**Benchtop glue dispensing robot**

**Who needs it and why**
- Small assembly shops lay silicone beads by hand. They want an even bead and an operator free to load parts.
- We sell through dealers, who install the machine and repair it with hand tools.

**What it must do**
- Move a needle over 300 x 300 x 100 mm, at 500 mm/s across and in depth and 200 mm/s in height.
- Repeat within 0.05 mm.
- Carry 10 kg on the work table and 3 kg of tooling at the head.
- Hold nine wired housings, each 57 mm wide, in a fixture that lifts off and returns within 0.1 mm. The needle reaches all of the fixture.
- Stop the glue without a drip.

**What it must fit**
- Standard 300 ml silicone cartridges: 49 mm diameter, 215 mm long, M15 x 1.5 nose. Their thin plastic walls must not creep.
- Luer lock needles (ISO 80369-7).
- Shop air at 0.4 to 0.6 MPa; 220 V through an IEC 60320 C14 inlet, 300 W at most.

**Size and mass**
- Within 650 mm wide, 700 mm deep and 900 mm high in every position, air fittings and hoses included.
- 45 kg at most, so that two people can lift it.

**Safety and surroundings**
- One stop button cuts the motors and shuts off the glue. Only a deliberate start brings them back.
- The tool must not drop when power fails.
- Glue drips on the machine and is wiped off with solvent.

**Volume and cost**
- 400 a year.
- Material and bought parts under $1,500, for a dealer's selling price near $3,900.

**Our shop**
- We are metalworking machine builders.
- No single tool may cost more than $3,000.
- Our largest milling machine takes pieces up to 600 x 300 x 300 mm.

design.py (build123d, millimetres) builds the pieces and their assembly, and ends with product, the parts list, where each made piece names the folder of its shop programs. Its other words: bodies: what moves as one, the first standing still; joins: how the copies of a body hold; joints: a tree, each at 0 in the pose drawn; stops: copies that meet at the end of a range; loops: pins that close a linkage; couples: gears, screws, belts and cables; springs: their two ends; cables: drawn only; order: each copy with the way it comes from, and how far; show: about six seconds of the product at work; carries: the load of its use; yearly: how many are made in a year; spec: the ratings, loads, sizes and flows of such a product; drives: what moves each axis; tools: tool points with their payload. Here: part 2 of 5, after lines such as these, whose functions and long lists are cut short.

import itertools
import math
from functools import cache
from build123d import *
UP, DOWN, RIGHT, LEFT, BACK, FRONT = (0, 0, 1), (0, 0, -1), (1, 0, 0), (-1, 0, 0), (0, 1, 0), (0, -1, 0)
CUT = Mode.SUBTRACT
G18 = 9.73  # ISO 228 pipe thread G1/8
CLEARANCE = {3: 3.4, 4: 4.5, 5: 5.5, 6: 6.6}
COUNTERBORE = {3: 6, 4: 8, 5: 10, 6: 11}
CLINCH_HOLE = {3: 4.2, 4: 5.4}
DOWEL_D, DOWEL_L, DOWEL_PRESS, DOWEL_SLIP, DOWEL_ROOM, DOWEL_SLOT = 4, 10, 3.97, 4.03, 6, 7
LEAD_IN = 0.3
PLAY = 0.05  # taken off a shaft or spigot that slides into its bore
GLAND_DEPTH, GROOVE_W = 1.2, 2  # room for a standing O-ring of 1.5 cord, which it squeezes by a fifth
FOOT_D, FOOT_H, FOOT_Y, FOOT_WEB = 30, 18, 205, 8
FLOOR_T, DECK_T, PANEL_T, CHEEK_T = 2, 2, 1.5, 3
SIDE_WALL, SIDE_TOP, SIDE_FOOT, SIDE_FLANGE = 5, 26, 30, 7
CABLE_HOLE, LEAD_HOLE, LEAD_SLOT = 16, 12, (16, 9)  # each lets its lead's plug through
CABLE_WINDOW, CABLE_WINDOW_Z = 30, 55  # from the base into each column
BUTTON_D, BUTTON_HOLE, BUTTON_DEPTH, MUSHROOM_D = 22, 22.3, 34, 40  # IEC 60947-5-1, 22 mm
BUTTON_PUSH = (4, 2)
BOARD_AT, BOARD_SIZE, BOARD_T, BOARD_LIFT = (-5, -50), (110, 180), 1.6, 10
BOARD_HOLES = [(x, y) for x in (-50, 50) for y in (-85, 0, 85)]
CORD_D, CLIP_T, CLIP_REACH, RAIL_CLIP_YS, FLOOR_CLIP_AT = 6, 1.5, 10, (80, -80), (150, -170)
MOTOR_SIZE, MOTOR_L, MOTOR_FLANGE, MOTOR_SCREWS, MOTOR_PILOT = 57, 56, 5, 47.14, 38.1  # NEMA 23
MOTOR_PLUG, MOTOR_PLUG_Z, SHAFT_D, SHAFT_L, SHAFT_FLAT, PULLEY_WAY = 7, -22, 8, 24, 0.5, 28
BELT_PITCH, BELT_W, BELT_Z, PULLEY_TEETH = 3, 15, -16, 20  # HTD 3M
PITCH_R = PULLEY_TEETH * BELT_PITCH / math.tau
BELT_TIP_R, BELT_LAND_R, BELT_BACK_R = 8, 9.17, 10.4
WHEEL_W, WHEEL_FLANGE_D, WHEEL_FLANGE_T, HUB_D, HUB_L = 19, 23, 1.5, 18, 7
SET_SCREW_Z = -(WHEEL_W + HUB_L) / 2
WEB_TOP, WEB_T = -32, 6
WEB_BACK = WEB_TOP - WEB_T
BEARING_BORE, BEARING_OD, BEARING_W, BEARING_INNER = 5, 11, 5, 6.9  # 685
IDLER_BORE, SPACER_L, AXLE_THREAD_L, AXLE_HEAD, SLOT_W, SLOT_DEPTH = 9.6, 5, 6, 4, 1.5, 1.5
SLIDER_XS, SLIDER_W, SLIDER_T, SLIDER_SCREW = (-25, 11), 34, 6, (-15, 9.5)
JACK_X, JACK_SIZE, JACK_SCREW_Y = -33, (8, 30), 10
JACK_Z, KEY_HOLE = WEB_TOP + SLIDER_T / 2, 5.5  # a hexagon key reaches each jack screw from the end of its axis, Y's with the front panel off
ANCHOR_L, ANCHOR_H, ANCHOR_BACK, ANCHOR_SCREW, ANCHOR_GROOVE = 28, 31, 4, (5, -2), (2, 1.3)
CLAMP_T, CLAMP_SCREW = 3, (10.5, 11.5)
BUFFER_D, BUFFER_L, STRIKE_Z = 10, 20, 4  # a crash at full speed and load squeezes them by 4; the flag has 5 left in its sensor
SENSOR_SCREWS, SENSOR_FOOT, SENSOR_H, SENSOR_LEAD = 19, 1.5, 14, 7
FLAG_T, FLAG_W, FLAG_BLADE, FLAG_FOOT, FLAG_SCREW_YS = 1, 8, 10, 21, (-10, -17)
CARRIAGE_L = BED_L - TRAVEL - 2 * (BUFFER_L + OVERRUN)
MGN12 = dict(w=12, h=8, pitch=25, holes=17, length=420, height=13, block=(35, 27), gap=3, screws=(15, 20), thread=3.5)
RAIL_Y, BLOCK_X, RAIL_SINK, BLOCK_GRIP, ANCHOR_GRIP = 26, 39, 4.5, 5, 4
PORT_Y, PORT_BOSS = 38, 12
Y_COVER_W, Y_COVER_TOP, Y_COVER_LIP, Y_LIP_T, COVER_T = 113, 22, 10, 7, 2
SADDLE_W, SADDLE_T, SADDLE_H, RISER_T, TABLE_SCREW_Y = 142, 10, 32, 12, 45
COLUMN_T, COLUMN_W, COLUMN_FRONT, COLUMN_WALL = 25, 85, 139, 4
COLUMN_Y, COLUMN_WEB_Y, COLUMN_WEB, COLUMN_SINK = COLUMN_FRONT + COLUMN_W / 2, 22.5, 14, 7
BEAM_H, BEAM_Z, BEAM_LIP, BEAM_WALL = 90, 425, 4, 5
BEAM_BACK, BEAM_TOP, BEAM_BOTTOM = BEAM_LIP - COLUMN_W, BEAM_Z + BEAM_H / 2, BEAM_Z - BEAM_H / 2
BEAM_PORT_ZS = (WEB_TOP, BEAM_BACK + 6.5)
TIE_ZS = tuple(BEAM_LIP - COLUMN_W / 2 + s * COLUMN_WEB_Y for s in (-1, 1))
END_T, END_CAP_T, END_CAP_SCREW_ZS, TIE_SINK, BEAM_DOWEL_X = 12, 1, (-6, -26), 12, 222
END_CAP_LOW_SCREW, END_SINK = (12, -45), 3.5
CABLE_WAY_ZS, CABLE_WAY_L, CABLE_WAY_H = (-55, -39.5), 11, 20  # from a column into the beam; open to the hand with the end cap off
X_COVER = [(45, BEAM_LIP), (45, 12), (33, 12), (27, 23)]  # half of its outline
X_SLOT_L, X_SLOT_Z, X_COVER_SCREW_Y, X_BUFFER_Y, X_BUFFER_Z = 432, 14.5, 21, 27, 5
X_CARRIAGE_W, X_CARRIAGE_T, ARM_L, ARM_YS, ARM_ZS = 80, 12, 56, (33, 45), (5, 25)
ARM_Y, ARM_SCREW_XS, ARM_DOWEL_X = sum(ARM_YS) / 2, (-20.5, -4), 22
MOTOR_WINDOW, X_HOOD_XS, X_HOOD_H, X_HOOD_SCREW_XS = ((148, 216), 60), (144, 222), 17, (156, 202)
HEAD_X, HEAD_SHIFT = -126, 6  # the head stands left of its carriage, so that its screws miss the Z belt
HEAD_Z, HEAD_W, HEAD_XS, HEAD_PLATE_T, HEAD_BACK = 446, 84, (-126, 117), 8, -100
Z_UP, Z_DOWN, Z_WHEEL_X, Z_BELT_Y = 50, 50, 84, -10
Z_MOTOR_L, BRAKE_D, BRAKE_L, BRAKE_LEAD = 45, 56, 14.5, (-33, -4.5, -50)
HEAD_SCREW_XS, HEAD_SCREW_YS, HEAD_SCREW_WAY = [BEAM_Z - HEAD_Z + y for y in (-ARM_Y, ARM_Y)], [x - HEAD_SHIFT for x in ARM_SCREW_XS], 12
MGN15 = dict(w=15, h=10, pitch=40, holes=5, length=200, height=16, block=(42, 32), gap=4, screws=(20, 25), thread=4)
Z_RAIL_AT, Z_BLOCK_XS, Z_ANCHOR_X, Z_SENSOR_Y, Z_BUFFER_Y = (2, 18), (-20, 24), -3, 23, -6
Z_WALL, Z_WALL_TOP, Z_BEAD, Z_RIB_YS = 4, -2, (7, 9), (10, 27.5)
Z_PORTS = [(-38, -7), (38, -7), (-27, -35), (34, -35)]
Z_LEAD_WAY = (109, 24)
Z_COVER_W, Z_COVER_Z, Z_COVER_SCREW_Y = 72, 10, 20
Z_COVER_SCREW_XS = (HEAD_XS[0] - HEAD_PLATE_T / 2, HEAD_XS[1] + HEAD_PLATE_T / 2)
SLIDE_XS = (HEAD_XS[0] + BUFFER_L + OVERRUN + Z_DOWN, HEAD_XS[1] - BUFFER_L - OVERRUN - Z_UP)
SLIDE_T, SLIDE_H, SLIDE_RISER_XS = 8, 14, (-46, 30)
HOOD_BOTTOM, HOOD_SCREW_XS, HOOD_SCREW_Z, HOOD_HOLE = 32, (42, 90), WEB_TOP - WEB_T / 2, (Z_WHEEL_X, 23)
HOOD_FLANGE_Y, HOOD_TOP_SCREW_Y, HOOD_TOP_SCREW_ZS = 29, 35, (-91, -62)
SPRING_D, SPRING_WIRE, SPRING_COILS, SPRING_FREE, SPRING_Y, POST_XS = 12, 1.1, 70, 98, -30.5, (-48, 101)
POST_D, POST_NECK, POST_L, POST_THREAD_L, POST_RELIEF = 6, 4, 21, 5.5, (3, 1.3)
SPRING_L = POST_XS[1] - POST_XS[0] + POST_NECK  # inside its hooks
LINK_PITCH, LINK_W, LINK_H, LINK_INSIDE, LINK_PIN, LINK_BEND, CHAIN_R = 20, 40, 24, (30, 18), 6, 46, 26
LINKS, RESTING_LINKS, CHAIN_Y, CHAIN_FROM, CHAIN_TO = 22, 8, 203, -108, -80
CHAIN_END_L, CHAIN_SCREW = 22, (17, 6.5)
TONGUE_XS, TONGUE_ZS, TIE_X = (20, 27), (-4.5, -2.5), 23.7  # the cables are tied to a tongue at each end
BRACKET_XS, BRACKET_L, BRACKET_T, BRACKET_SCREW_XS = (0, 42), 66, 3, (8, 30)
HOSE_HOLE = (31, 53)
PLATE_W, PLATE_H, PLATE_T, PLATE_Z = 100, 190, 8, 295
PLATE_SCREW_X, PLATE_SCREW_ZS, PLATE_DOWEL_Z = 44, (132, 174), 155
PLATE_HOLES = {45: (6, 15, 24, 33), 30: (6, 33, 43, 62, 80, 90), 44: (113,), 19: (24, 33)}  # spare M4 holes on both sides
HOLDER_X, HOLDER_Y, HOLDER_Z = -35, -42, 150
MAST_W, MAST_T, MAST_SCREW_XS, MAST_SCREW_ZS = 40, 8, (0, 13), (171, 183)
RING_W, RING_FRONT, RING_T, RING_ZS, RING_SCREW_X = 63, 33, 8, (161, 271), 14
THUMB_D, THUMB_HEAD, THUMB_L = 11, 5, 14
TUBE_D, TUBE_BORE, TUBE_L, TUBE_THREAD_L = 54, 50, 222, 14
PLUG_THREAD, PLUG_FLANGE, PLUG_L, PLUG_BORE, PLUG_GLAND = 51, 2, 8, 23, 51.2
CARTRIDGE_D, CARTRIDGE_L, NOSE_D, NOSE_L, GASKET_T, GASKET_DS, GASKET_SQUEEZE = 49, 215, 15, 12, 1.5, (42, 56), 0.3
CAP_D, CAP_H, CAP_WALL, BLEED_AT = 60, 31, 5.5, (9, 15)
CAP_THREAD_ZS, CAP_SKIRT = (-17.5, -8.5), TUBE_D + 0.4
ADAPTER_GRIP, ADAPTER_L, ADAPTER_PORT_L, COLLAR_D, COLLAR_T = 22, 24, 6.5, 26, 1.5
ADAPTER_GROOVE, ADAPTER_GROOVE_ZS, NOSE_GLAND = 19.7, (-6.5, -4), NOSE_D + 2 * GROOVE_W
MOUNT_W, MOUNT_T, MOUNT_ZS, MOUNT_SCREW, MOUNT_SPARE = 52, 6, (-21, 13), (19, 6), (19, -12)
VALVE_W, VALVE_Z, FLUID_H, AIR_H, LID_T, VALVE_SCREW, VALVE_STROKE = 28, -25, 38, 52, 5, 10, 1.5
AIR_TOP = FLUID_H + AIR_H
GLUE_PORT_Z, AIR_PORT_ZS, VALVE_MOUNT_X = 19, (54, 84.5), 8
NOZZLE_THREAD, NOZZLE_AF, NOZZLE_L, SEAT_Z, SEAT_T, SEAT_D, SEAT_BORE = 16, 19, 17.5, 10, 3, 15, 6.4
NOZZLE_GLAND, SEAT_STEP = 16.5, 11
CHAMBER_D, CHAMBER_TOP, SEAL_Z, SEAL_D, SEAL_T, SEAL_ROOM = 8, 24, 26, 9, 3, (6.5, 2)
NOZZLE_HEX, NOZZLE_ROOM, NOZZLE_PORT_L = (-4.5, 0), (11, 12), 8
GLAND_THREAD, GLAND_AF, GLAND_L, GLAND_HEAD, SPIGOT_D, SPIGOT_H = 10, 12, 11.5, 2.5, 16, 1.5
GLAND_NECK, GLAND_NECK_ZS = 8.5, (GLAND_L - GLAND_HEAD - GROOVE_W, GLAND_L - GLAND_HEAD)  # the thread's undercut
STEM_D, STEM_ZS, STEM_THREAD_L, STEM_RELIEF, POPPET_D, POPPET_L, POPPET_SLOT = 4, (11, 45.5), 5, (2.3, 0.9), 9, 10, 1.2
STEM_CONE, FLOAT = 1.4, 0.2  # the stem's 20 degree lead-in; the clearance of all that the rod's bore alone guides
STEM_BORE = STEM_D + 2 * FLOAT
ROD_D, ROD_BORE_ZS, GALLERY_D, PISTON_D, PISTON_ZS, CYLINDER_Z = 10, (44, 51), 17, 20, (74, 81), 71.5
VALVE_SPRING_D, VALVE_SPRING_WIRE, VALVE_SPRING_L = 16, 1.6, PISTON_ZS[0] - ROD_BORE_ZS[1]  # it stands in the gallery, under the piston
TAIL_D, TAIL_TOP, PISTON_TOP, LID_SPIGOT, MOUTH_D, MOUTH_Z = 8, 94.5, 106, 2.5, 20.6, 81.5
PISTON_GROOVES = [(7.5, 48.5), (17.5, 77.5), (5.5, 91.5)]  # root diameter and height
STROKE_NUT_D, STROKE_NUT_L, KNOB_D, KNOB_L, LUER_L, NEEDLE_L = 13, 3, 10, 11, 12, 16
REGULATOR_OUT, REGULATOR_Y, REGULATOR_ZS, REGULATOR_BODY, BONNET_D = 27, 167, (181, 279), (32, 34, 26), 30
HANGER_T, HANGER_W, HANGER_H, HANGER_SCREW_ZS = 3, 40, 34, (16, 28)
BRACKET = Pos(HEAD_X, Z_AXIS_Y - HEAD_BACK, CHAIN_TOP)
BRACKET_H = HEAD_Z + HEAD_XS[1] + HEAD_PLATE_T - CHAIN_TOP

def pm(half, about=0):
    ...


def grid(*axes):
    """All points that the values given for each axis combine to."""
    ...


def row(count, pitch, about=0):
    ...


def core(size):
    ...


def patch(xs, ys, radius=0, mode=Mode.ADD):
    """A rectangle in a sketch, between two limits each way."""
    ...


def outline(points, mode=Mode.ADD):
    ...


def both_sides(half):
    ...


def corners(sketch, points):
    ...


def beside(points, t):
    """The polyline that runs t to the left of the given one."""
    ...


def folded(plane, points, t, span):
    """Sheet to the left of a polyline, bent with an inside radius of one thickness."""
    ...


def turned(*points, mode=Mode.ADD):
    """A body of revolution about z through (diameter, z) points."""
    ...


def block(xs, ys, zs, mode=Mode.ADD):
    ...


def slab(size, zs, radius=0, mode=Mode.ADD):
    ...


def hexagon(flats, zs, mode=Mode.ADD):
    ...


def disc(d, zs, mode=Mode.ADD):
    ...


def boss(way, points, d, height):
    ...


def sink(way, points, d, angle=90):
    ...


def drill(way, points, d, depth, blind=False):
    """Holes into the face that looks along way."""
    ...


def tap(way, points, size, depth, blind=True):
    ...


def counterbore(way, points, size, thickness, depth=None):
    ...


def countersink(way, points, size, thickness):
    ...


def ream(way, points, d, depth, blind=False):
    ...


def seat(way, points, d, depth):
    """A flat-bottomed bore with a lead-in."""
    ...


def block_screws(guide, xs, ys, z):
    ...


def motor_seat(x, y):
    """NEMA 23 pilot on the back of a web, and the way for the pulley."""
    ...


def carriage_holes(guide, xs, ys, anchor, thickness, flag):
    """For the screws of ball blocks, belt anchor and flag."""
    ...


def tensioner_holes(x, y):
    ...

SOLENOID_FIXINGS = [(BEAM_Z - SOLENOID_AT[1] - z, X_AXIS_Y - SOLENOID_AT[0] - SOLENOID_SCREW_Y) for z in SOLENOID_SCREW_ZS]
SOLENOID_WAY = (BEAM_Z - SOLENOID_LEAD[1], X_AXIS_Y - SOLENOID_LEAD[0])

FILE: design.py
def end_plate(out):
    """Screwed to the beam's end; two tie bolts run down through it into the column."""
    face, top, inward = out[0] * END_T / 2, END_CAP_T - BEAM_H / 2, (-out[0], 0, 0)
    front = X_COVER[-1][1] - COVER_T
    nose = [(y, front if z > front - 1 else z) for y, z in beside(both_sides(X_COVER), COVER_T + 0.5)[2:6]]
    with BuildSketch(Plane.YZ) as side:
        patch((top, BEAM_H / 2), (BEAM_BACK, BEAM_LIP))
        outline([(nose[0][0], BEAM_LIP), *nose, (nose[-1][0], BEAM_LIP)])
        fillet(corners(side, grid(pm(nose[0][0]), BEAM_LIP)), 3.5)
        for z in TIE_ZS:
            patch((top - 5, TIE_SINK - BEAM_H / 2), pm(7.5, z), 3.2, CUT)
        patch(pm(CABLE_WAY_H, BEAM_H / 2), CABLE_WAY_ZS, 3.5, CUT)
    extrude(side.sketch, amount=END_T / 2, both=True)
    counterbore(out, grid(face, pm(PORT_Y), BEAM_PORT_ZS), 5, END_T, END_SINK)
    drill(BACK, grid(0, BEAM_H / 2, TIE_ZS), CLEARANCE[5], BEAM_H)
    tap(inward, grid(-face, pm(X_BUFFER_Y), X_BUFFER_Z), 3, 5.5)
    tap(UP, grid(out[0], pm(X_COVER_SCREW_Y), front), 3, 7)
    tap(FRONT, grid(0, top, END_CAP_SCREW_ZS), 3, 6)
    tap(out, [(face, *END_CAP_LOW_SCREW)], 3, 6)


def make_left_end_plate():
    with BuildPart() as plate:
        end_plate(RIGHT)
        tap(LEFT, grid(-END_T / 2, pm(SENSOR_SCREWS / 2), STRIKE_Z), 3, 5.5)
    return plate.part


def make_right_end_plate():
    with BuildPart() as plate:
        end_plate(LEFT)
        tap(LEFT, [(-END_T / 2, *p) for p in SOLENOID_FIXINGS], 3, 7)
        drill(LEFT, [(-END_T / 2, *SOLENOID_WAY)], LEAD_HOLE, END_T)
        drill(LEFT, [(-END_T / 2, 0, JACK_Z)], KEY_HOLE, END_T)
    return plate.part


def end_cap(out):
    """Hides the end plate's bolts. x = 0 is its outer face."""
    s, top = out[0], -BEAM_H / 2
    line = [(-s * (END_T + END_CAP_T), top), (0, top), (0, 0)]
    folded(Plane.XY, line[::s], END_CAP_T, (BEAM_BACK, BEAM_LIP))
    with BuildSketch(Plane.YZ) as side:
        outline([(BEAM_H / 2, BEAM_BACK), *both_sides(X_COVER)[1:-1], (top, BEAM_BACK)])
        patch((top, top + 3), (BEAM_BACK, X_COVER[-1][1]), mode=CUT)
    extrude(side.sketch, amount=END_CAP_T, dir=(-s, 0, 0))
    drill(FRONT, grid(-s * (END_T / 2 + END_CAP_T), top, END_CAP_SCREW_ZS), CLEARANCE[3], END_CAP_T)
    drill(out, [(0, *END_CAP_LOW_SCREW)], CLEARANCE[3], END_CAP_T)


def make_left_end_cap():
    with BuildPart() as cap:
        end_cap(RIGHT)
    return cap.part


def make_right_end_cap():
    with BuildPart() as cap:
        end_cap(LEFT)
        drill(LEFT, [(0, *p) for p in SOLENOID_FIXINGS], CLEARANCE[3], END_CAP_T)
        drill(LEFT, [(0, *SOLENOID_WAY)], LEAD_HOLE, END_CAP_T)
        drill(LEFT, [(0, 0, JACK_Z)], KEY_HOLE, END_CAP_T)
    return cap.part


def make_x_motor_hood():
    """Open at both ends for cooling"""
    wall = MOTOR_WINDOW[1] / 2
    with BuildPart() as hood:
        folded(Plane.YZ, both_sides([(BEAM_H / 2 - 1, 0), (wall, 0), (wall, PANEL_T - X_HOOD_H)]), PANEL_T, X_HOOD_XS)
        drill(UP, grid(X_HOOD_SCREW_XS, pm(PORT_Y + 1), 0), CLEARANCE[3], PANEL_T)
    return hood.part


def make_x_carriage():
    """Its arms pass above and below the X cover"""
    with BuildPart() as carriage:
        slab((CARRIAGE_L, X_CARRIAGE_W), (0, X_CARRIAGE_T))
        with BuildSketch(Plane.XY.offset(ARM_ZS[0])) as roots:
            Rectangle(CARRIAGE_L, X_CARRIAGE_W)
            Rectangle(ARM_L, 2 * ARM_YS[1])
            fillet(corners(roots, grid(pm(ARM_L / 2), pm(X_CARRIAGE_W / 2))), 4.9)
        extrude(amount=X_CARRIAGE_T - ARM_ZS[0])
        for s in (-1, 1):
            block(pm(ARM_L / 2), (s * ARM_YS[0], s * ARM_YS[1]), ARM_ZS)
        carriage_holes(MGN12, pm(BLOCK_X), pm(RAIL_Y), (0, 0), X_CARRIAGE_T, (CARRIAGE_L / 2, 0))
        tap(UP, grid(ARM_SCREW_XS, pm(ARM_Y), ARM_ZS[1]), 5, 12)
        ream(UP, grid(ARM_DOWEL_X, pm(ARM_Y), ARM_ZS[1]), DOWEL_PRESS, DOWEL_L / 2, blind=True)
    return carriage.part


# ---------------------------------------------------------------- head

def z_body_section():
    with BuildSketch() as section:
        patch((0, HEAD_W / 2), (WEB_BACK, WEB_TOP))
        patch((HEAD_W / 2 - Z_WALL, HEAD_W / 2), (WEB_BACK, Z_WALL_TOP - 1))
        patch((HEAD_W / 2 - Z_BEAD[0], HEAD_W / 2), (Z_WALL_TOP - Z_BEAD[1], Z_WALL_TOP), 1)
        mirror(about=Plane.YZ)
        patch(Z_RIB_YS, (WEB_TOP, 1 - MGN15["height"]))
    return section.sketch


def make_z_body():
    with BuildPart() as body:
        extrude(Plane.YZ.offset(HEAD_XS[0]) * z_body_section(), amount=HEAD_XS[1] - HEAD_XS[0], dir=RIGHT)
        block(HEAD_XS, (0, Z_RAIL_AT[1] + MGN15["w"] / 2), (-MGN15["height"], 0), CUT)
        tap(UP, grid(row(MGN15["holes"], MGN15["pitch"], Z_RAIL_AT[0]), Z_RAIL_AT[1], -MGN15["height"]), 3, 8)
        motor_seat(Z_WHEEL_X, Z_BELT_Y)
        tap(DOWN, grid(pm(MOTOR_SCREWS / 2, Z_WHEEL_X), Z_BELT_Y - MOTOR_SCREWS / 2, WEB_BACK), 4, WEB_T, blind=False)
        tap(DOWN, grid(pm(MOTOR_SCREWS / 2, Z_WHEEL_X), Z_BELT_Y + MOTOR_SCREWS / 2, WEB_BACK), 4, 9)
        tensioner_holes(-Z_WHEEL_X, Z_BELT_Y)
        countersink(UP, grid(HEAD_SCREW_XS, HEAD_SCREW_YS, WEB_TOP), 5, WEB_T)
        ream(DOWN, grid(HEAD_SCREW_XS, ARM_DOWEL_X - HEAD_SHIFT, WEB_BACK), DOWEL_SLIP, WEB_T, blind=True)
        tap(UP, [(POST_XS[1], SPRING_Y, WEB_TOP)], 4, WEB_T, blind=False)
        seat(DOWN, [(*Z_LEAD_WAY, WEB_BACK)], LEAD_HOLE, -WEB_BACK)
        for way, x in zip((LEFT, RIGHT), HEAD_XS):
            tap(way, [(x, *p) for p in Z_PORTS], 3, 9)
        for way in (FRONT, BACK):
            tap(way, grid(HOOD_SCREW_XS, way[1] * HEAD_W / 2, HOOD_SCREW_Z), 3, 5.5)
    return body.part


def head_plate(back, out):
    """Top or bottom of the head; x = 0 lies on the Z body."""
    waist = (Z_COVER_W / 2, Z_COVER_Z - 4)
    with BuildSketch(Plane.YZ) as plan:
        outline(both_sides([(HEAD_W / 2, back), (HEAD_W / 2, Z_WALL_TOP), waist, (Z_COVER_W / 2, Z_COVER_Z)]))
        fillet(corners(plan, both_sides([waist])), 8)
        fillet(corners(plan, grid(pm(HEAD_W / 2), back)), 2)
    extrude(plan.sketch, amount=HEAD_PLATE_T, dir=out)
    countersink(out, [(out[0] * HEAD_PLATE_T, *p) for p in Z_PORTS], 3, HEAD_PLATE_T)
    tap((-out[0], 0, 0), [(0, Z_BUFFER_Y, STRIKE_Z)], 3, 5.3)
    tap(UP, grid(out[0] * HEAD_PLATE_T / 2, pm(Z_COVER_SCREW_Y), Z_COVER_Z), 3, 7)


def make_head_top():
    with BuildPart() as top:
        head_plate(HEAD_BACK, RIGHT)
        countersink(RIGHT, grid(HEAD_PLATE_T, pm(HOOD_TOP_SCREW_Y), HOOD_TOP_SCREW_ZS), 3, HEAD_PLATE_T)
        tap(LEFT, grid(0, pm(SENSOR_SCREWS / 2, Z_SENSOR_Y), STRIKE_Z), 3, 5.3)
        tap(DOWN, [(HEAD_PLATE_T / 2, -x, HEAD_BACK) for x in BRACKET_SCREW_XS], 3, 8)
    return top.part


def make_head_bottom():
    with BuildPart() as bottom:
        head_plate(WEB_BACK - PANEL_T, LEFT)
        drill(LEFT, [(-HEAD_PLATE_T, Z_BELT_Y, JACK_Z)], KEY_HOLE, HEAD_PLATE_T)
    return bottom.part


def make_z_cover():
    with BuildPart() as cover:
        with BuildSketch():
            patch((HEAD_XS[0] - HEAD_PLATE_T, HEAD_XS[1] + HEAD_PLATE_T), pm(Z_COVER_W / 2), 1)
        extrude(amount=COVER_T)
        drill(UP, grid(Z_COVER_SCREW_XS, pm(Z_COVER_SCREW_Y), COVER_T), CLEARANCE[3], COVER_T)
    return cover.part


def make_head_hood():
    """Wraps the Z motor. The head's top is screwed to its two flanges."""
    side, top = HEAD_W / 2 + PANEL_T, HEAD_XS[1]
    shoulder = top - 3 * PANEL_T
    with BuildPart() as hood:
        folded(Plane.XY, [(shoulder, -side), (top, -side), (top, -HOOD_FLANGE_Y)], PANEL_T, (HEAD_BACK + 4, WEB_BACK - 1))
        mirror(about=Plane.XZ)
        folded(Plane.YZ, both_sides([(-side, WEB_TOP + 2), (-side, HEAD_BACK)]), PANEL_T, (HOOD_BOTTOM, shoulder))
        block((shoulder, top), pm(side - 4), (HEAD_BACK, HEAD_BACK + PANEL_T))
        for way in (FRONT, BACK):
            drill(way, grid(HOOD_SCREW_XS, way[1] * side, HOOD_SCREW_Z), CLEARANCE[3], PANEL_T)
        drill(RIGHT, grid(top, pm(HOOD_TOP_SCREW_Y), HOOD_TOP_SCREW_ZS), CLINCH_HOLE[3], PANEL_T)
        drill(DOWN, [(*HOOD_HOLE, HEAD_BACK)], CABLE_HOLE, PANEL_T)
    return hood.part


def make_z_slide():
    """Its risers pass on both sides of the Z cover"""
    lift = PLATE_Z - HEAD_Z
    with BuildPart() as slide:
        with BuildSketch() as plan:
            patch(SLIDE_XS, pm(Z_COVER_W / 2 + 1))
            patch(SLIDE_RISER_XS, pm(PLATE_W / 2))
            fillet(corners(plan, grid(SLIDE_RISER_XS, pm(Z_COVER_W / 2 + 1))), 3.5)
        extrude(amount=SLIDE_T)
        for y in pm(PLATE_SCREW_X):
            block(SLIDE_RISER_XS, pm(RISER_T / 2, y), (SLIDE_T, SLIDE_H))
        carriage_holes(MGN15, Z_BLOCK_XS, Z_RAIL_AT[1], (Z_ANCHOR_X, Z_BELT_Y), SLIDE_T, (SLIDE_XS[1], Z_SENSOR_Y))
        tap(UP, grid([z + lift for z in PLATE_SCREW_ZS], pm(PLATE_SCREW_X), SLIDE_H), 4, SLIDE_H, blind=False)
        ream(UP, grid(PLATE_DOWEL_Z + lift, pm(PLATE_SCREW_X), SLIDE_H), DOWEL_PRESS, DOWEL_L / 2, blind=True)
        tap(UP, [(POST_XS[0], SPRING_Y, SLIDE_T)], 4, SLIDE_T, blind=False)
        drill(UP, grid(HEAD_SCREW_XS[1], HEAD_SCREW_YS, SLIDE_T), HEAD_SCREW_WAY, SLIDE_T)  # the head's upper screws go in through it, at mid travel
    return slide.part


def make_chain_bracket():
    """Carries the chain's moving end and guides the three air hoses."""
    with BuildPart() as bracket:
        folded(Plane.YZ, [(0, BRACKET_H), (0, 0), (BRACKET_L, 0)], BRACKET_T, BRACKET_XS)
        drill(FRONT, grid(BRACKET_SCREW_XS, 0, BRACKET_H - HEAD_PLATE_T / 2), CLEARANCE[3], BRACKET_T)
        drill(DOWN, grid(CHAIN_TO - CHAIN_SCREW[0] - HEAD_X, pm(CHAIN_SCREW[1], CHAIN_Y - BRACKET.position.Y), 0), CLEARANCE[3], BRACKET_T)
        drill(DOWN, [(*HOSE_HOLE, 0)], CABLE_HOLE, BRACKET_T)
    return bracket.part


def make_spring_post():
    groove = pm(1, -BELT_Z)
    with BuildPart() as post:
        turned((0, -POST_THREAD_L), (3, -POST_THREAD_L), (4, 0.5 - POST_THREAD_L), (4, -POST_RELIEF[1]), (POST_RELIEF[0], -POST_RELIEF[1]), (POST_RELIEF[0], 0), (POST_D, 0), (POST_D, groove[0]),
               (POST_NECK, groove[0]), (POST_NECK, groove[1]), (POST_D, groove[1]), (POST_D, POST_L), (0, POST_L))
        slab((SLOT_W, POST_D), (POST_L - SLOT_DEPTH, POST_L), mode=CUT)
    return post.part


def make_z_spring():
    """0.16 N/mm, 98 free and 101 to 205 long inside its hooks, which it stresses to 810 MPa. It takes up to 18 N off the motor; the brake holds the axis"""
    with BuildPart() as spring:
        disc(SPRING_D, (0, SPRING_L))
        disc(SPRING_D - 2 * SPRING_WIRE, (0, SPRING_L), CUT)
    return spring.part


# ---------------------------------------------------------------- belt drive

def make_idler():
    end, inner, bore = WHEEL_W / 2, WHEEL_W / 2 - WHEEL_FLANGE_T, BEARING_OD - 0.015  # N7
    with BuildPart() as idler:
        turned((IDLER_BORE, -end), (WHEEL_FLANGE_D, -end), (WHEEL_FLANGE_D, -inner), (2 * BELT_TIP_R, -inner), (2 * BELT_TIP_R, inner), (WHEEL_FLANGE_D, inner),
               (WHEEL_FLANGE_D, end), (bore + 2 * LEAD_IN, end), (bore, end - LEAD_IN), (bore, -BEARING_W), (IDLER_BORE, -BEARING_W))
    return idler.part


def make_idler_axle():
    """Clamps both inner rings and the spacer to the slider."""
    head, journal = SPACER_L + 2 * BEARING_W, BEARING_BORE - 0.01
    with BuildPart() as axle:
        turned((0, 0.5 - AXLE_THREAD_L), (4, 0.5 - AXLE_THREAD_L), (5, 1 - AXLE_THREAD_L), (5, 2), (journal, 2), (journal, head), (BEARING_INNER, head),
               (BEARING_INNER, head + AXLE_HEAD), (0, head + AXLE_HEAD))
        slab((SLOT_W, BEARING_OD), (head + AXLE_HEAD - SLOT_DEPTH, head + AXLE_HEAD), mode=CUT)
    return axle.part


def make_idler_spacer():
    with BuildPart() as spacer:
        turned((5.1, 0), (9, 0), (9, SPACER_L - 1.5), (BEARING_INNER, SPACER_L), (5.1, SPACER_L))
    return spacer.part


def make_tensioner():
    with BuildPart() as slider:
        with BuildSketch():
            patch(SLIDER_XS, pm(SLIDER_W / 2), 2)
            with Locations(*grid(SLIDER_SCREW[0], pm(SLIDER_SCREW[1]))):
                SlotCenterToCenter(4, CLEARANCE[4], mode=CUT)
        extrude(amount=SLIDER_T)
        tap(UP, [(0, 0, SLIDER_T)], 5, SLIDER_T, blind=False)
        tap(LEFT, [(SLIDER_XS[0], 0, SLIDER_T / 2)], 3, 11)
    return slider.part


def make_jack_block():
    with BuildPart() as jack:
        slab(JACK_SIZE, (0, SLIDER_T))
        drill(UP, grid(0, pm(JACK_SCREW_Y), SLIDER_T), CLEARANCE[4], SLIDER_T)
        drill(LEFT, [(-JACK_SIZE[0] / 2, 0, SLIDER_T / 2)], CLEARANCE[3], JACK_SIZE[0])
    return jack.part


def make_belt_anchor():
    """Nine teeth of the endless belt lie in its grooves."""
    with BuildPart() as anchor:
        block(pm(ANCHOR_L / 2), (-BELT_LAND_R, ANCHOR_BACK), (-ANCHOR_H, 0))
        with BuildSketch(Plane.XZ.offset(BELT_LAND_R)):
            with Locations((0, BELT_Z)), GridLocations(BELT_PITCH, 0, 9, 1):
                SlotCenterToCenter(BELT_W, ANCHOR_GROOVE[0], rotation=90)
        extrude(amount=-ANCHOR_GROOVE[1], mode=CUT)
        tap(FRONT, grid(pm(CLAMP_SCREW[0]), -BELT_LAND_R, pm(CLAMP_SCREW[1], BELT_Z)), 3, 7)
        tap(UP, grid(pm(ANCHOR_SCREW[0]), ANCHOR_SCREW[1], 0), 4, 9)
    return anchor.part


def make_belt_clamp():
    with BuildPart() as clamp:
        slab((ANCHOR_L + 1, ANCHOR_H - 0.5), (0, CLAMP_T), 1)
        drill(UP, grid(pm(CLAMP_SCREW[0]), pm(CLAMP_SCREW[1]), CLAMP_T), CLEARANCE[3], CLAMP_T)
    return clamp.part


def make_flag():
    with BuildPart() as flag:
        folded(Plane.XY, [(FLAG_BLADE, FLAG_T / 2), (0, FLAG_T / 2), (0, -FLAG_FOOT)], FLAG_T, pm(FLAG_W / 2))
        drill(LEFT, grid(0, FLAG_SCREW_YS, 0), CLEARANCE[3], FLAG_T)
    return flag.part


# ---------------------------------------------------------------- tool

def make_tool_plate():
    with BuildPart() as plate:
        block(pm(PLATE_W / 2), (0, PLATE_T), (0, PLATE_H))
        counterbore(FRONT, grid(pm(PLATE_SCREW_X), 0, PLATE_SCREW_ZS), 4, PLATE_T)
        ream(BACK, grid(pm(PLATE_SCREW_X), PLATE_T, PLATE_DOWEL_Z), DOWEL_SLIP, PLATE_T)
        tap(FRONT, [p for x, zs in PLATE_HOLES.items() for p in grid(pm(x), 0, zs)], 4, PLATE_T, blind=False)
        tap(FRONT, grid(pm(MOUNT_SCREW[0]), 0, MOUNT_SCREW[1]), 4, PLATE_T, blind=False)
        tap(FRONT, grid([HOLDER_X + x for x in MAST_SCREW_XS], 0, MAST_SCREW_ZS), 4, PLATE_T, blind=False)
    return plate.part


def make_mast():
    """Stands behind the holder and carries both of its clamps"""
    with BuildPart() as mast:
        block(pm(MAST_W / 2), (-MAST_T, 0), (RING_ZS[0] - 6, RING_ZS[1] + 6))
        countersink(BACK, grid(pm(RING_SCREW_X), 0, RING_ZS), 4, MAST_T)
        drill(BACK, grid(MAST_SCREW_XS, 0, MAST_SCREW_ZS), CLEARANCE[4], MAST_T)
        drill(BACK, [(-PLATE_SCREW_X - HOLDER_X, 0, PLATE_SCREW_ZS[1])], COUNTERBORE[4], MAST_T)  # the tool plate's screw comes out through it
    return mast.part


def make_holder_clamp():
    back = -HOLDER_Y - MAST_T
    with BuildPart() as clamp:
        block(pm(RING_W / 2), (-RING_FRONT, back), pm(RING_T / 2))
        seat(UP, [(0, -0.1, RING_T / 2)], TUBE_D + 0.2, RING_T)
        tap(FRONT, [(0, -RING_FRONT, 0)], 4, RING_FRONT, blind=False)
        tap(BACK, grid(pm(RING_SCREW_X), back, 0), 4, 7.2)
    return clamp.part


def make_thumb_screw():
    with BuildPart() as screw:
        turned((0, 0), (3, 0), (4, 0.5), (4, THUMB_L), (THUMB_D, THUMB_L), (THUMB_D, THUMB_L + THUMB_HEAD - 0.5), (THUMB_D - 1, THUMB_L + THUMB_HEAD), (0, THUMB_L + THUMB_HEAD))
    return screw.part


def make_holder_tube():
    """Tube, plug and cap hold the air. The pressure is the same inside and outside the cartridge, so its wall carries nothing."""
    with BuildPart() as tube:
        turned((PLUG_GLAND + 0.6, 0), (TUBE_D, 0), (TUBE_D, TUBE_L - 0.9), (TUBE_D - 1.8, TUBE_L), (TUBE_BORE, TUBE_L), (TUBE_BORE, PLUG_L), (PLUG_THREAD, PLUG_L),
               (PLUG_THREAD, GROOVE_W), (PLUG_GLAND, GROOVE_W), (PLUG_GLAND, LEAD_IN))
    return tube.part


def make_holder_plug():
    """The cartridge's shoulder and the adapter's collar bear on it; its O-ring lies behind the thread"""
    root, relief, ledge = PLUG_GLAND - 2 * GLAND_DEPTH, PLUG_FLANGE + GROOVE_W, PLUG_L - COLLAR_T
    with BuildPart() as plug:
        turned((PLUG_BORE, 0), (TUBE_D, 0), (TUBE_D, PLUG_FLANGE), (root, PLUG_FLANGE), (root, relief), (PLUG_THREAD, relief), (PLUG_THREAD, PLUG_L - 0.6), (PLUG_THREAD - 1.2, PLUG_L),
               (COLLAR_D + 0.4, PLUG_L), (COLLAR_D + 0.4, ledge), (PLUG_BORE + 1, ledge), (PLUG_BORE, ledge - 1.5))
    return plug.part


def make_holder_cap():
    """Its plain skirt sets it square before the thread starts; six turns shut it. The gasket is sprung into the undercut below its roof."""
    start, end = CAP_THREAD_ZS
    with BuildPart() as cap:
        turned((G18, 0), (CAP_D - 1, 0), (CAP_D, -0.5), (CAP_D, 1.5 - CAP_H), (CAP_D - 3, -CAP_H), (CAP_SKIRT, -CAP_H), (CAP_SKIRT, start), (TUBE_D, start), (TUBE_D, end),
               (GASKET_DS[1], end), (GASKET_DS[1], -CAP_WALL), (G18, -CAP_WALL))
        tap(UP, [(*BLEED_AT, 0)], 5, CAP_WALL, blind=False)
    return cap.part


def make_cap_gasket():
    with BuildPart() as gasket:
        disc(GASKET_DS[1], (0, GASKET_T))
        disc(GASKET_DS[0], (0, GASKET_T), CUT)
    return gasket.part


def make_outlet_adapter():
    """From the cartridge's M15 x 1.5 nose to G1/8. One O-ring shuts the plug's bore, the other keeps the air out of the nose's thread; a push on its knurled end lifts the cartridge out"""
    land, (low, high) = PLUG_BORE - 2 * PLAY, ADAPTER_GROOVE_ZS
    with BuildPart() as adapter:
        turned((0, -ADAPTER_L), (ADAPTER_GRIP - 2, -ADAPTER_L), (ADAPTER_GRIP, 1 - ADAPTER_L), (ADAPTER_GRIP, -PLUG_L - 1), (land, -PLUG_L), (land, low), (ADAPTER_GROOVE, low),
               (ADAPTER_GROOVE, high), (land, high), (land, -COLLAR_T), (COLLAR_D, -COLLAR_T), (COLLAR_D, 0), (0, 0))
        tap(UP, [(0, 0, 0)], NOSE_D, NOSE_L + 0.5)
        disc(NOSE_GLAND, (-GLAND_DEPTH, 0), CUT)
        disc(core(G18), (-ADAPTER_L, 0), CUT)
        tap(DOWN, [(0, 0, -ADAPTER_L)], G18, ADAPTER_PORT_L, blind=False)
    return adapter.part


def make_valve_bracket():
    with BuildPart() as bracket:
        block(pm(MOUNT_W / 2), (-MOUNT_T, 0), MOUNT_ZS)
        drill(FRONT, grid(pm(MOUNT_SCREW[0]), -MOUNT_T, MOUNT_SCREW[1]), CLEARANCE[4], MOUNT_T)
        countersink(FRONT, grid(pm(MOUNT_SPARE[0]), -MOUNT_T, MOUNT_SPARE[1]), 4, MOUNT_T)
        countersink(BACK, grid(pm(VALVE_MOUNT_X), 0, VALVE_Z + GLUE_PORT_Z), 4, MOUNT_T)
    return bracket.part


def make_fluid_body():
    top, spigot = FLUID_H + SPIGOT_H, SPIGOT_D - PLAY
    with BuildPart() as body:
        slab((VALVE_W, VALVE_W), (0, FLUID_H), 1)
        turned((0, FLUID_H), (spigot, FLUID_H), (spigot, top - LEAD_IN), (spigot - 2 * LEAD_IN, top), (0, top))
        seat(DOWN, [(0, 0, 0)], NOZZLE_GLAND, GROOVE_W)
        disc(NOZZLE_THREAD, (0, SEAT_Z - 1), CUT)
        disc(SEAT_D, (0, SEAT_Z + SEAT_T), CUT)
        disc(CHAMBER_D, (0, CHAMBER_TOP), CUT)
        disc(STEM_BORE, (0, top), CUT)
        disc(SEAL_D, (SEAL_Z, top), CUT)
        disc(GLAND_THREAD, (SEAL_Z + 2 * SEAL_T, top), CUT)
        tap(FRONT, [(0, -VALVE_W / 2, GLUE_PORT_Z)], G18, 7.5)
        tap(BACK, grid(pm(VALVE_MOUNT_X), VALVE_W / 2, GLUE_PORT_Z), 4, 7.5)
        tap(UP, grid(pm(VALVE_SCREW), pm(VALVE_SCREW), FLUID_H), 3, 7)
    return body.part


def make_air_body():
    with BuildPart() as body:
        slab((VALVE_W, VALVE_W), (FLUID_H, AIR_TOP), 1)
        disc(MOUTH_D + 2.6, (AIR_TOP - 0.8, AIR_TOP), CUT)  # for the lid's O-ring
        disc(MOUTH_D, (MOUTH_Z, AIR_TOP), CUT)  # lets the piston's seal pass the upper port
        seat(UP, [(0, 0, MOUTH_Z)], PISTON_D, MOUTH_Z - CYLINDER_Z)
        disc(GALLERY_D, (ROD_BORE_ZS[1], AIR_TOP), CUT)
        seat(UP, [(0, 0, ROD_BORE_ZS[1])], ROD_D, ROD_BORE_ZS[1] - FLUID_H)
        seat(DOWN, [(0, 0, FLUID_H)], SPIGOT_D, ROD_BORE_ZS[0] - FLUID_H)
        drill(UP, grid(pm(VALVE_SCREW), pm(VALVE_SCREW), AIR_TOP), CLEARANCE[3], AIR_H)
        tap(RIGHT, grid(VALVE_W / 2, 0, AIR_PORT_ZS), 5, VALVE_W / 2, blind=False)
        drill(BACK, [(0, VALVE_W / 2, FLUID_H + 4)], 2, VALVE_W / 2)  # weep hole between the air and the glue seals
    return body.part

def make_valve_lid():
    with BuildPart() as lid:
        slab((VALVE_W, VALVE_W), (0, LID_T), 1)
        turned((0, 0), (MOUTH_D - PLAY, 0), (MOUTH_D - PLAY, 0.5 - LID_SPIGOT), (MOUTH_D - PLAY - 1, -LID_SPIGOT), (0, -LID_SPIGOT))
        ream(DOWN, [(0, 0, -LID_SPIGOT)], TAIL_D, LID_T + LID_SPIGOT)
        sink(UP, [(0, 0, LID_T)], TAIL_D + 2 * LEAD_IN)
        counterbore(UP, grid(pm(VALVE_SCREW), pm(VALVE_SCREW), LID_T), 3, LID_T, 3)
    return lid.part


def make_valve_piston():
    """Air above it opens the valve, air and a spring below shut it. Its rod is the guide; head and tail ride on their O-rings. A cone centres the stem in it."""
    rod, head, tail, foot = ROD_D - PLAY, PISTON_D - 2 * PLAY, TAIL_D - FLOAT, STEM_ZS[1]
    with BuildPart() as piston:
        turned((0, foot), (rod - 1, foot), (rod, foot + 0.5), (rod, PISTON_ZS[0]), (head - 1, PISTON_ZS[0]), (head, PISTON_ZS[0] + 0.5), (head, PISTON_ZS[1]), (tail, PISTON_ZS[1]),
               (tail, TAIL_TOP - 0.5), (tail - 1, TAIL_TOP), (5, TAIL_TOP), (5, PISTON_TOP - 0.5), (4, PISTON_TOP), (0, PISTON_TOP))
        for root, z in PISTON_GROOVES:
            low, high = pm(GROOVE_W / 2, z)
            turned((root, low), (PISTON_D, low), (PISTON_D, high), (root, high), mode=CUT)
        tap(DOWN, [(0, 0, foot)], 3, STEM_CONE + STEM_THREAD_L + 1)
        turned((0, foot), (STEM_D, foot), (3, foot + STEM_CONE), (0, foot + STEM_CONE), mode=CUT)
    return piston.part


def make_valve_spring():
    """3.73 N/mm, six working coils, 40 free. It pushes with 63 N shut and 69 N open, which stresses it to 720 MPa, and shuts the valve when the air fails"""
    with BuildPart() as spring:
        disc(VALVE_SPRING_D, (0, VALVE_SPRING_L))
        disc(VALVE_SPRING_D - 2 * VALVE_SPRING_WIRE, (0, VALVE_SPRING_L), CUT)
    return spring.part


def make_valve_stem():
    """It goes in from below; the cone at its top opens the glue seals."""
    (low, high), (neck, relief) = STEM_ZS, STEM_RELIEF

    def stud(root, side):
        return [(d, root + side * z) for d, z in ((neck, 0), (neck, relief), (3, relief), (3, STEM_THREAD_L - 0.4), (2.2, STEM_THREAD_L), (0, STEM_THREAD_L))]

    with BuildPart() as stem:
        turned(*reversed(stud(low, -1)), (STEM_D, low), (STEM_D, high), (3, high + STEM_CONE), *stud(high + STEM_CONE, 1))
    return stem.part


def make_valve_head():
    """Its cone shuts in the cone under the seat. The slot screws it onto the stem."""
    top = POPPET_D - 2 * (STEM_ZS[0] - SEAT_Z)
    with BuildPart() as head:
        turned((0, 0), (top, 0), (POPPET_D, (top - POPPET_D) / 2), (POPPET_D, -POPPET_L), (0, -POPPET_L))
        tap(UP, [(0, 0, 0)], 3, STEM_THREAD_L + 1)
        slab((SLOT_W, SEAT_D), (-POPPET_L, POPPET_SLOT - POPPET_L), mode=CUT)
    return head.part


def make_valve_seat():
    """It lies unclamped between body and nozzle cap, and centres itself on the valve head. The O-ring on its step seals it."""
    d, step = SEAT_D - FLOAT, SEAT_T - GLAND_DEPTH
    with BuildPart() as ring:
        turned((POPPET_D, 0), (d, 0), (d, step - LEAD_IN), (d - 2 * LEAD_IN, step), (SEAT_STEP, step), (SEAT_STEP, SEAT_T), (SEAT_BORE, SEAT_T), (SEAT_BORE, (POPPET_D - SEAT_BORE) / 2))
    return ring.part


def make_seal_housing():
    d = SEAL_D - PLAY
    with BuildPart() as housing:
        turned((STEM_D + FLOAT, 0), (d - 2 * LEAD_IN, 0), (d, LEAD_IN), (d, SEAL_T), (STEM_D + FLOAT, SEAL_T))
        disc(SEAL_ROOM[0], (SEAL_T - SEAL_ROOM[1], SEAL_T), CUT)
    return housing.part


def make_gland_nut():
    """Its nose squeezes the seal housings; the neck behind the thread lets it follow them as they settle."""
    low, high = GLAND_NECK_ZS
    with BuildPart() as nut:
        turned((0, 0), (SEAL_D - 0.4, 0), (SEAL_D - 0.4, 1), (GLAND_THREAD, 1.7), (GLAND_THREAD, low), (GLAND_NECK, low), (GLAND_NECK, high), (0, high))
        hexagon(GLAND_AF, (high, GLAND_L))
        disc(STEM_BORE, (0, GLAND_L), CUT)
    return nut.part


def make_nozzle_cap():
    """Its hexagon is tightened on the body, metal to metal, and an O-ring behind the thread seals it. It takes the Luer adapter."""
    root = NOZZLE_GLAND - 2 * GLAND_DEPTH
    with BuildPart() as cap:
        turned((0, SEAT_Z), (SEAT_D - 0.4, SEAT_Z), (SEAT_D - 0.4, 7.7), (NOZZLE_THREAD, 7), (NOZZLE_THREAD, GROOVE_W), (root, GROOVE_W), (root, 0), (NOZZLE_AF - 1, 0),
               (NOZZLE_AF - 1, NOZZLE_HEX[0]), (11, -12), (11, 0.5 - NOZZLE_L), (10, -NOZZLE_L), (0, -NOZZLE_L))
        hexagon(NOZZLE_AF, NOZZLE_HEX)
        drill(UP, [(0, 0, SEAT_Z)], *NOZZLE_ROOM, blind=True)
        disc(core(6), (-NOZZLE_L, 0), CUT)
        tap(DOWN, [(0, 0, -NOZZLE_L)], 6, NOZZLE_PORT_L, blind=False)
    return cap.part


def make_stroke_nut():
    """Knurled; it sets the stroke. Its flat face lands on 75 mm2 of the lid."""
    with BuildPart() as nut:
        turned((5, 0), (STROKE_NUT_D, 0), (STROKE_NUT_D, STROKE_NUT_L - LEAD_IN), (STROKE_NUT_D - 2 * LEAD_IN, STROKE_NUT_L), (5, STROKE_NUT_L))
    return nut.part


def make_stroke_knob():
    """Knurled; it locks the stroke nut."""
    with BuildPart() as knob:
        turned((5, 0), (KNOB_D, 0), (KNOB_D, KNOB_L - 0.5), (KNOB_D - 1, KNOB_L), (5, KNOB_L))
    return knob.part


def make_regulator_bracket():
    with BuildPart() as bracket:
        folded(Plane.XZ, [(0, HANGER_H), (0, 0), (REGULATOR_OUT + 19, 0)], HANGER_T, pm(HANGER_W / 2))
        fillet(bracket.edges().filter_by(Axis.Z).group_by(Axis.X)[-1], 18)
        drill(DOWN, [(REGULATOR_OUT, 0, 0)], BONNET_D + 0.5, HANGER_T)
        drill(LEFT, grid(0, COLUMN_Y - COLUMN_WEB_Y - REGULATOR_Y, HANGER_SCREW_ZS), CLEARANCE[4], HANGER_T)
    return bracket.part


def make_controller():
    with BuildPart() as board:
        slab(BOARD_SIZE, (0, BOARD_T))
        drill(DOWN, [(*p, 0) for p in BOARD_HOLES], 3.2, BOARD_T)
    return board.part


# ---------------------------------------------------------------- standard parts

@cache
def make_screw(standard, size, length):
    key = {"ISO4762": {3: 2.5, 4: 3, 5: 4, 6: 5}, "ISO4026": {4: 2}}.get(standard, {3: 2, 4: 2.5, 5: 3})[size]
    cap = {3: 5.5, 4: 7, 5: 8.5, 6: 10}[size]
    head = {
        "ISO4762": [(size, 0), (cap, 0), (cap, 0.9 * size), (0.9 * cap, size)],
        "ISO7380": [(size, 0), (1.9 * size, 0), (1.9 * size, 0.08 * size), (1.72 * size, 0.22 * size), (0.8 * size, 0.55 * size)],
        "ISO10642": [(size, -0.62 * size), (2.24 * size, 0)],
        "ISO4026": [(size, 0)],
    }[standard]
    top = head[-1][1]
    with BuildPart() as screw:
        turned((0, -length), (0.76 * size, -length), (size, 0.12 * size - length), *head, (0, top))
        hexagon(key, (top - (0.55 if standard == "ISO4762" else 0.38) * size, top), CUT)
    return screw.part


def make_nut(size, flats, height):
    with BuildPart() as nut:
        hexagon(flats, (0, height))
        disc(size, (0, height), CUT)
    return nut.part


def make_lock_nut():
    with BuildPart() as nut:
        hexagon(5.5, (0, 2.4))
        turned((0, 2.4), (5.2, 2.4), (4.4, 4), (0, 4))
        disc(3, (0, 4), CUT)
    return nut.part


def make_ring(bore, d, height):
    with BuildPart() as ring:
        disc(d, (0, height))
        disc(bore, (0, height), CUT)
    return ring.part


def make_o_ring(bore, cord):
    with BuildPart() as ring:
        Torus((bore + cord) / 2, cord / 2)
    return ring.part


def make_dowel(length=DOWEL_L):
    with BuildPart() as pin:
        turned((0, 0), (DOWEL_D - 0.8, 0), (DOWEL_D, 0.4), (DOWEL_D, length - 0.4), (DOWEL_D - 0.8, length), (0, length))
    return pin.part


def make_clinch_nut(size=4, d=7.9, height=2):
    with BuildPart() as nut:
        turned((size, -0.9), (CLINCH_HOLE[size], -0.9), (CLINCH_HOLE[size], 0), (d, 0), (d, height), (size, height))
    return nut.part


def make_earth_stud():
    with BuildPart() as stud:
        turned((0, 0), (4, 0), (4, 11.5), (3.1, 12), (0, 12))
    return stud.part


def make_earth_lug():
    with BuildPart() as lug:
        disc(9, (0, 1))
        block((0, 14), pm(2.5), (0, 1))
        block((9, 14), pm(2.5), (0, 4))
        disc(4.3, (0, 1), CUT)
    return lug.part


def make_cord_clip():
    r = CORD_D / 2 + CLIP_T
    with BuildPart() as clip:
        with BuildSketch(Plane.XZ):
            patch((-5, CLIP_REACH), (0, CLIP_T))
            with Locations((CLIP_REACH, r)):
                Circle(r - CLIP_T / 2)
                Circle(CORD_D / 2, mode=CUT)
        extrude(amount=5, both=True)
        drill(UP, [(0, 0, CLIP_T)], 4.3, CLIP_T)
    return clip.part


def make_cable_tie():
    with BuildPart() as tie:
        with BuildSketch(Plane.YZ):
            patch(pm(6.5), (TONGUE_ZS[0] - 1, 3.5), 3.4)
            patch(pm(2), (3, 6.5))
            patch(pm(5.5), (TONGUE_ZS[0], 2.5), 2.4, CUT)
        extrude(amount=1.25, both=True)
    return tie.part


def make_foot():
    with BuildPart() as foot:
        turned((CLEARANCE[5], 0), (FOOT_D, 0), (FOOT_D - 4, -FOOT_H), (12, -FOOT_H), (12, -FOOT_WEB), (CLEARANCE[5], -FOOT_WEB))
    return foot.part


def make_buffer(stud):
    with BuildPart() as buffer:
        turned((0, 0), (BUFFER_D, 0), (BUFFER_D, BUFFER_L - 1), (BUFFER_D - 2, BUFFER_L), (0, BUFFER_L))
        disc(3, (-4.5, 0)) if stud else disc(4, (0, 7.5), CUT)
    return buffer.part


def make_grommet(hole, t):
    with BuildPart() as grommet:
        turned((hole - 3, -1.5), (hole + 3, -1.5), (hole + 3, 0), (hole, 0), (hole, t), (hole + 1.2, t), (hole - 1, t + 1.5), (hole - 3, t + 1.5))
    return grommet.part


def make_sensor_grommet():
    with BuildPart() as grommet:
        for rim, zs, mode in ((1.5, (-1.5, 0), Mode.ADD), (0, (0, WEB_T), Mode.ADD), (0.45, (WEB_T, WEB_T + 1.5), Mode.ADD), (-2.5, (-1.5, WEB_T + 1.5), CUT)):
            with BuildSketch(Plane.XY.offset(zs[0])):
                SlotOverall(*(size + 2 * rim for size in LEAD_SLOT), rotation=90)
            extrude(amount=zs[1] - zs[0], mode=mode)
    return grommet.part


def make_window_grommet():
    t = SIDE_WALL + COLUMN_WALL
    with BuildPart() as grommet:
        for rim, zs in ((1.5, (-1.5, 0)), (0, (0, t)), (0.45, (t, t + 1.5))):
            slab((CABLE_WINDOW + 2 * rim,) * 2, zs, 3.5 + rim)
        slab((CABLE_WINDOW - 3,) * 2, (-1.5, t + 1.5), 2, CUT)
    return grommet.part


# ---------------------------------------------------------------- bought drive parts

def rail_section(guide, play=0):
    with BuildSketch() as section:
        patch(pm(guide["w"] / 2 + play), (-play, guide["h"] + play))
        with Locations(*grid(pm(guide["w"] / 2), guide["h"] - 2.5)):
            Circle(1.2 - play, mode=CUT)
    return section.sketch


def make_rail(guide):
    with BuildPart() as rail:
        extrude(Plane.YZ * rail_section(guide), amount=guide["length"] / 2, both=True)
        counterbore(UP, grid(row(guide["holes"], guide["pitch"]), 0, guide["h"]), 3, guide["h"], RAIL_SINK)
    return rail.part


def make_ball_block(guide):
    length, width = guide["block"]
    with BuildPart() as runner:
        slab((length - 12, width), (guide["gap"], guide["height"]))
        slab((length, width - 1), (guide["gap"], guide["height"] - 0.5))
        extrude(Plane.YZ * rail_section(guide, 0.02), amount=length, both=True, mode=CUT)
        drill(UP, block_screws(guide, 0, 0, guide["height"]), 3, guide["thread"])
    return runner.part


def make_motor(length):
    with BuildPart() as motor:
        slab((MOTOR_SIZE, MOTOR_SIZE), (-MOTOR_FLANGE, 0), 4)
        for size, zs in ((MOTOR_SIZE, (-12, -MOTOR_FLANGE)), (MOTOR_SIZE - 1, (12 - length, -12)), (MOTOR_SIZE, (-length, 12 - length))):
            with BuildSketch(Plane.XY.offset(zs[0])):
                Rectangle(size, size)
                with GridLocations(MOTOR_SIZE, MOTOR_SIZE, 2, 2):
                    RectangleRounded(20, 20, 5, mode=CUT)
            extrude(amount=zs[1] - zs[0])
        disc(MOTOR_PILOT, (0, 1.6))
        block((-MOTOR_SIZE / 2 - MOTOR_PLUG, 1 - MOTOR_SIZE / 2), pm(9), pm(4, MOTOR_PLUG_Z))
        drill(UP, grid(pm(MOTOR_SCREWS / 2), pm(MOTOR_SCREWS / 2), 0), 5.1, MOTOR_FLANGE)
        disc(SHAFT_D + PLAY, (4 - length, 2), CUT)
        disc(30.4, (11.5 - length, -11.5), CUT)
    return motor.part


def make_rotor(length):
    with BuildPart() as rotor:
        turned((0, 4.5 - length), (SHAFT_D, 4.5 - length), (SHAFT_D, SHAFT_L - 0.5), (SHAFT_D - 1, SHAFT_L), (0, SHAFT_L))
        disc(30, (12 - length, -12))
        block((SHAFT_D / 2 - SHAFT_FLAT, SHAFT_D), pm(SHAFT_D), (4, SHAFT_L), CUT)
    return rotor.part


def make_brake():
    """Springs shut it and its coil opens it."""
    x, y, z = BRAKE_LEAD
    with BuildPart() as brake:
        turned((0, -Z_MOTOR_L), (BRAKE_D, -Z_MOTOR_L), (BRAKE_D, 1 - Z_MOTOR_L - BRAKE_L), (BRAKE_D - 2, -Z_MOTOR_L - BRAKE_L), (0, -Z_MOTOR_L - BRAKE_L))
        block((x - 2.5, 2 - BRAKE_D / 2), (y - 4, y + 1.8), (z, -Z_MOTOR_L))
    return brake.part


def make_pulley():
    end, inner = WHEEL_W / 2, WHEEL_W / 2 - WHEEL_FLANGE_T
    with BuildPart() as pulley:
        with BuildSketch():
            Circle(BELT_LAND_R)
            with PolarLocations(BELT_TIP_R + 0.95, PULLEY_TEETH):
                Circle(1.05, mode=CUT)
        extrude(amount=inner, both=True)
        disc(WHEEL_FLANGE_D, (inner, end))
        disc(WHEEL_FLANGE_D, (-end, -inner))
        disc(HUB_D, (-end - HUB_L, -end))
        disc(SHAFT_D + 0.02, (-end - HUB_L, end), CUT)
        for way in (RIGHT, BACK):
            drill(way, [(way[0] * HUB_D / 2, way[1] * HUB_D / 2, SET_SCREW_Z)], 4, HUB_D / 2)
    return pulley.part


def make_belt(wheel_x):
    def at(s, r):
        straight, half = 2 * wheel_x, 2 * wheel_x + math.pi * PITCH_R
        side, s = (1, s) if (s := s % (2 * half)) < half else (-1, s - half)
        a = max(s - straight, 0) / PITCH_R
        return side * (min(s, straight) - wheel_x + r * math.sin(a)), -side * r * math.cos(a)

    tooth = [(-0.9, BELT_LAND_R), (-0.4, BELT_TIP_R), (0.4, BELT_TIP_R), (0.9, BELT_LAND_R)]
    with BuildPart() as belt:
        with BuildSketch():
            SlotCenterToCenter(2 * wheel_x, 2 * BELT_BACK_R)
            outline([at(k * BELT_PITCH + s, r) for k in range(4 * wheel_x // BELT_PITCH + PULLEY_TEETH) for s, r in tooth], CUT)
        extrude(amount=BELT_W)
    return belt.part


def make_sensor():
    with BuildPart() as sensor:
        block((-SENSOR_FOOT, 0), pm(12.5), pm(3.2))
        block((-SENSOR_H, 0), pm(6.3), pm(3.2))
        block((-SENSOR_H, -5), pm(2.5), pm(3.2), CUT)
        block(pm(3, -SENSOR_LEAD), pm(5), (-10, -5))
        block((-5, 0), pm(5), (-7, -3))
        drill(RIGHT, grid(0, pm(SENSOR_SCREWS / 2), 0), 3.2, SENSOR_FOOT)
    return sensor.part


def link_half(plan, eye, stud):
    """One side of a chain link: the outer cheek has the eye, the inner one the stud that snaps into the next link."""
    inner, middle, outer = LINK_INSIDE[0] / 2, (LINK_INSIDE[0] + LINK_W) / 4, LINK_W / 2
    pins = [(x, 0) for x in (eye, stud) if x is not None]
    with BuildSketch(Plane.XZ.offset(inner)) as web:
        outline(plan)
        with Locations(*pins):
            Circle(LINK_PITCH / 2 - 0.5, mode=CUT)
    extrude(web.sketch, amount=outer - inner)
    for own, other, ys in ((eye, stud, (middle + 0.1, outer)), (stud, eye, (inner + 0.2, middle - 0.1))):
        if own is None:
            continue
        with BuildSketch(Plane.XZ.offset(ys[0])) as cheek:
            outline(plan)
            with Locations((own, 0)):
                Circle(LINK_PITCH / 2 - 0.7)
            if other is not None:
                with Locations((other, 0)):
                    Circle(LINK_PITCH / 2 - 0.5, mode=CUT)
        extrude(cheek.sketch, amount=ys[1] - ys[0])
    if eye is not None:
        drill(FRONT, [(eye, -outer, 0)], LINK_PIN + 0.2, outer - middle)
    if stud is not None:
        boss(FRONT, [(stud, 0.1 - middle, 0)], LINK_PIN, outer - middle - 0.2)
    with BuildSketch(Plane.XZ) as bars:
        outline(plan)
        Rectangle(4 * LINK_PITCH, LINK_INSIDE[1], mode=CUT)
    extrude(bars.sketch, amount=inner)
    mirror(about=Plane.XZ)


LINK_EDGE = [(0.5, -LINK_H / 2), (0.5, 0), (5.3, LINK_H / 2)]


def make_chain_link():
    with BuildPart() as link:
        link_half([*[(LINK_PITCH - x, z) for x, z in LINK_EDGE], *reversed(LINK_EDGE)], 0, LINK_PITCH)
    return link.part


def make_chain_end(side):
    """The fixed end (side -1) has the studs, the moving one the eyes."""
    plan = [(side * x, z) for x, z in (*LINK_EDGE, (CHAIN_END_L, LINK_H / 2), (CHAIN_END_L, -LINK_H / 2))]
    with BuildPart() as end:
        link_half(plan, *(0, None)[::side])
        block((side * CHAIN_END_L, 0), pm(LINK_INSIDE[0] / 2), (0, LINK_H), CUT)
        drill(DOWN, grid(side * CHAIN_SCREW[0], pm(CHAIN_SCREW[1]), -LINK_H / 2), CLEARANCE[3], LINK_H)
        block((side * TONGUE_XS[0], side * CHAIN_END_L), pm(2.5), (-LINK_H / 2, TONGUE_ZS[1]))
        block([side * x for x in TONGUE_XS], pm(2.5), TONGUE_ZS)
        block([side * (TONGUE_XS[1] - x) for x in (0, 2)], pm(7), TONGUE_ZS)  # its head keeps the tie on
    return end.part


# ---------------------------------------------------------------- bought electrics

def make_button_body():
    with BuildPart() as body:
        turned((0, 8 - BUTTON_DEPTH), (BUTTON_D - 2, 8 - BUTTON_DEPTH), (BUTTON_D - 2, -14), (BUTTON_D, -14), (BUTTON_D, 0), (25, 0), (25, 1.5), (23, 3), (21, 3), (21, -2), (12.1, -2), (12.1, -12), (0, -12))
        slab((14, 12), (-BUTTON_DEPTH, 8 - BUTTON_DEPTH))
    return body.part


def make_mushroom():
    with BuildPart() as head:
        turned((0, BUTTON_PUSH[0] - 12), (12, BUTTON_PUSH[0] - 12), (12, 3), (20.6, 3), (20.6, 10), (0, 10))
        with BuildSketch(Plane.XZ):
            with BuildLine():
                Polyline((0, 21), (0, 10), (MUSHROOM_D / 2, 10), (MUSHROOM_D / 2, 17))
                RadiusArc((MUSHROOM_D / 2, 17), (0, 21), -50)
            make_face()
        revolve(axis=Axis.Z)
    return head.part


def make_start_cap():
    with BuildPart() as cap:
        turned((0, BUTTON_PUSH[1] - 12), (12, BUTTON_PUSH[1] - 12), (12, 0.5), (20.6, 0.5), (20.6, 4), (19, 4.8), (0, 4.8))
    return cap.part
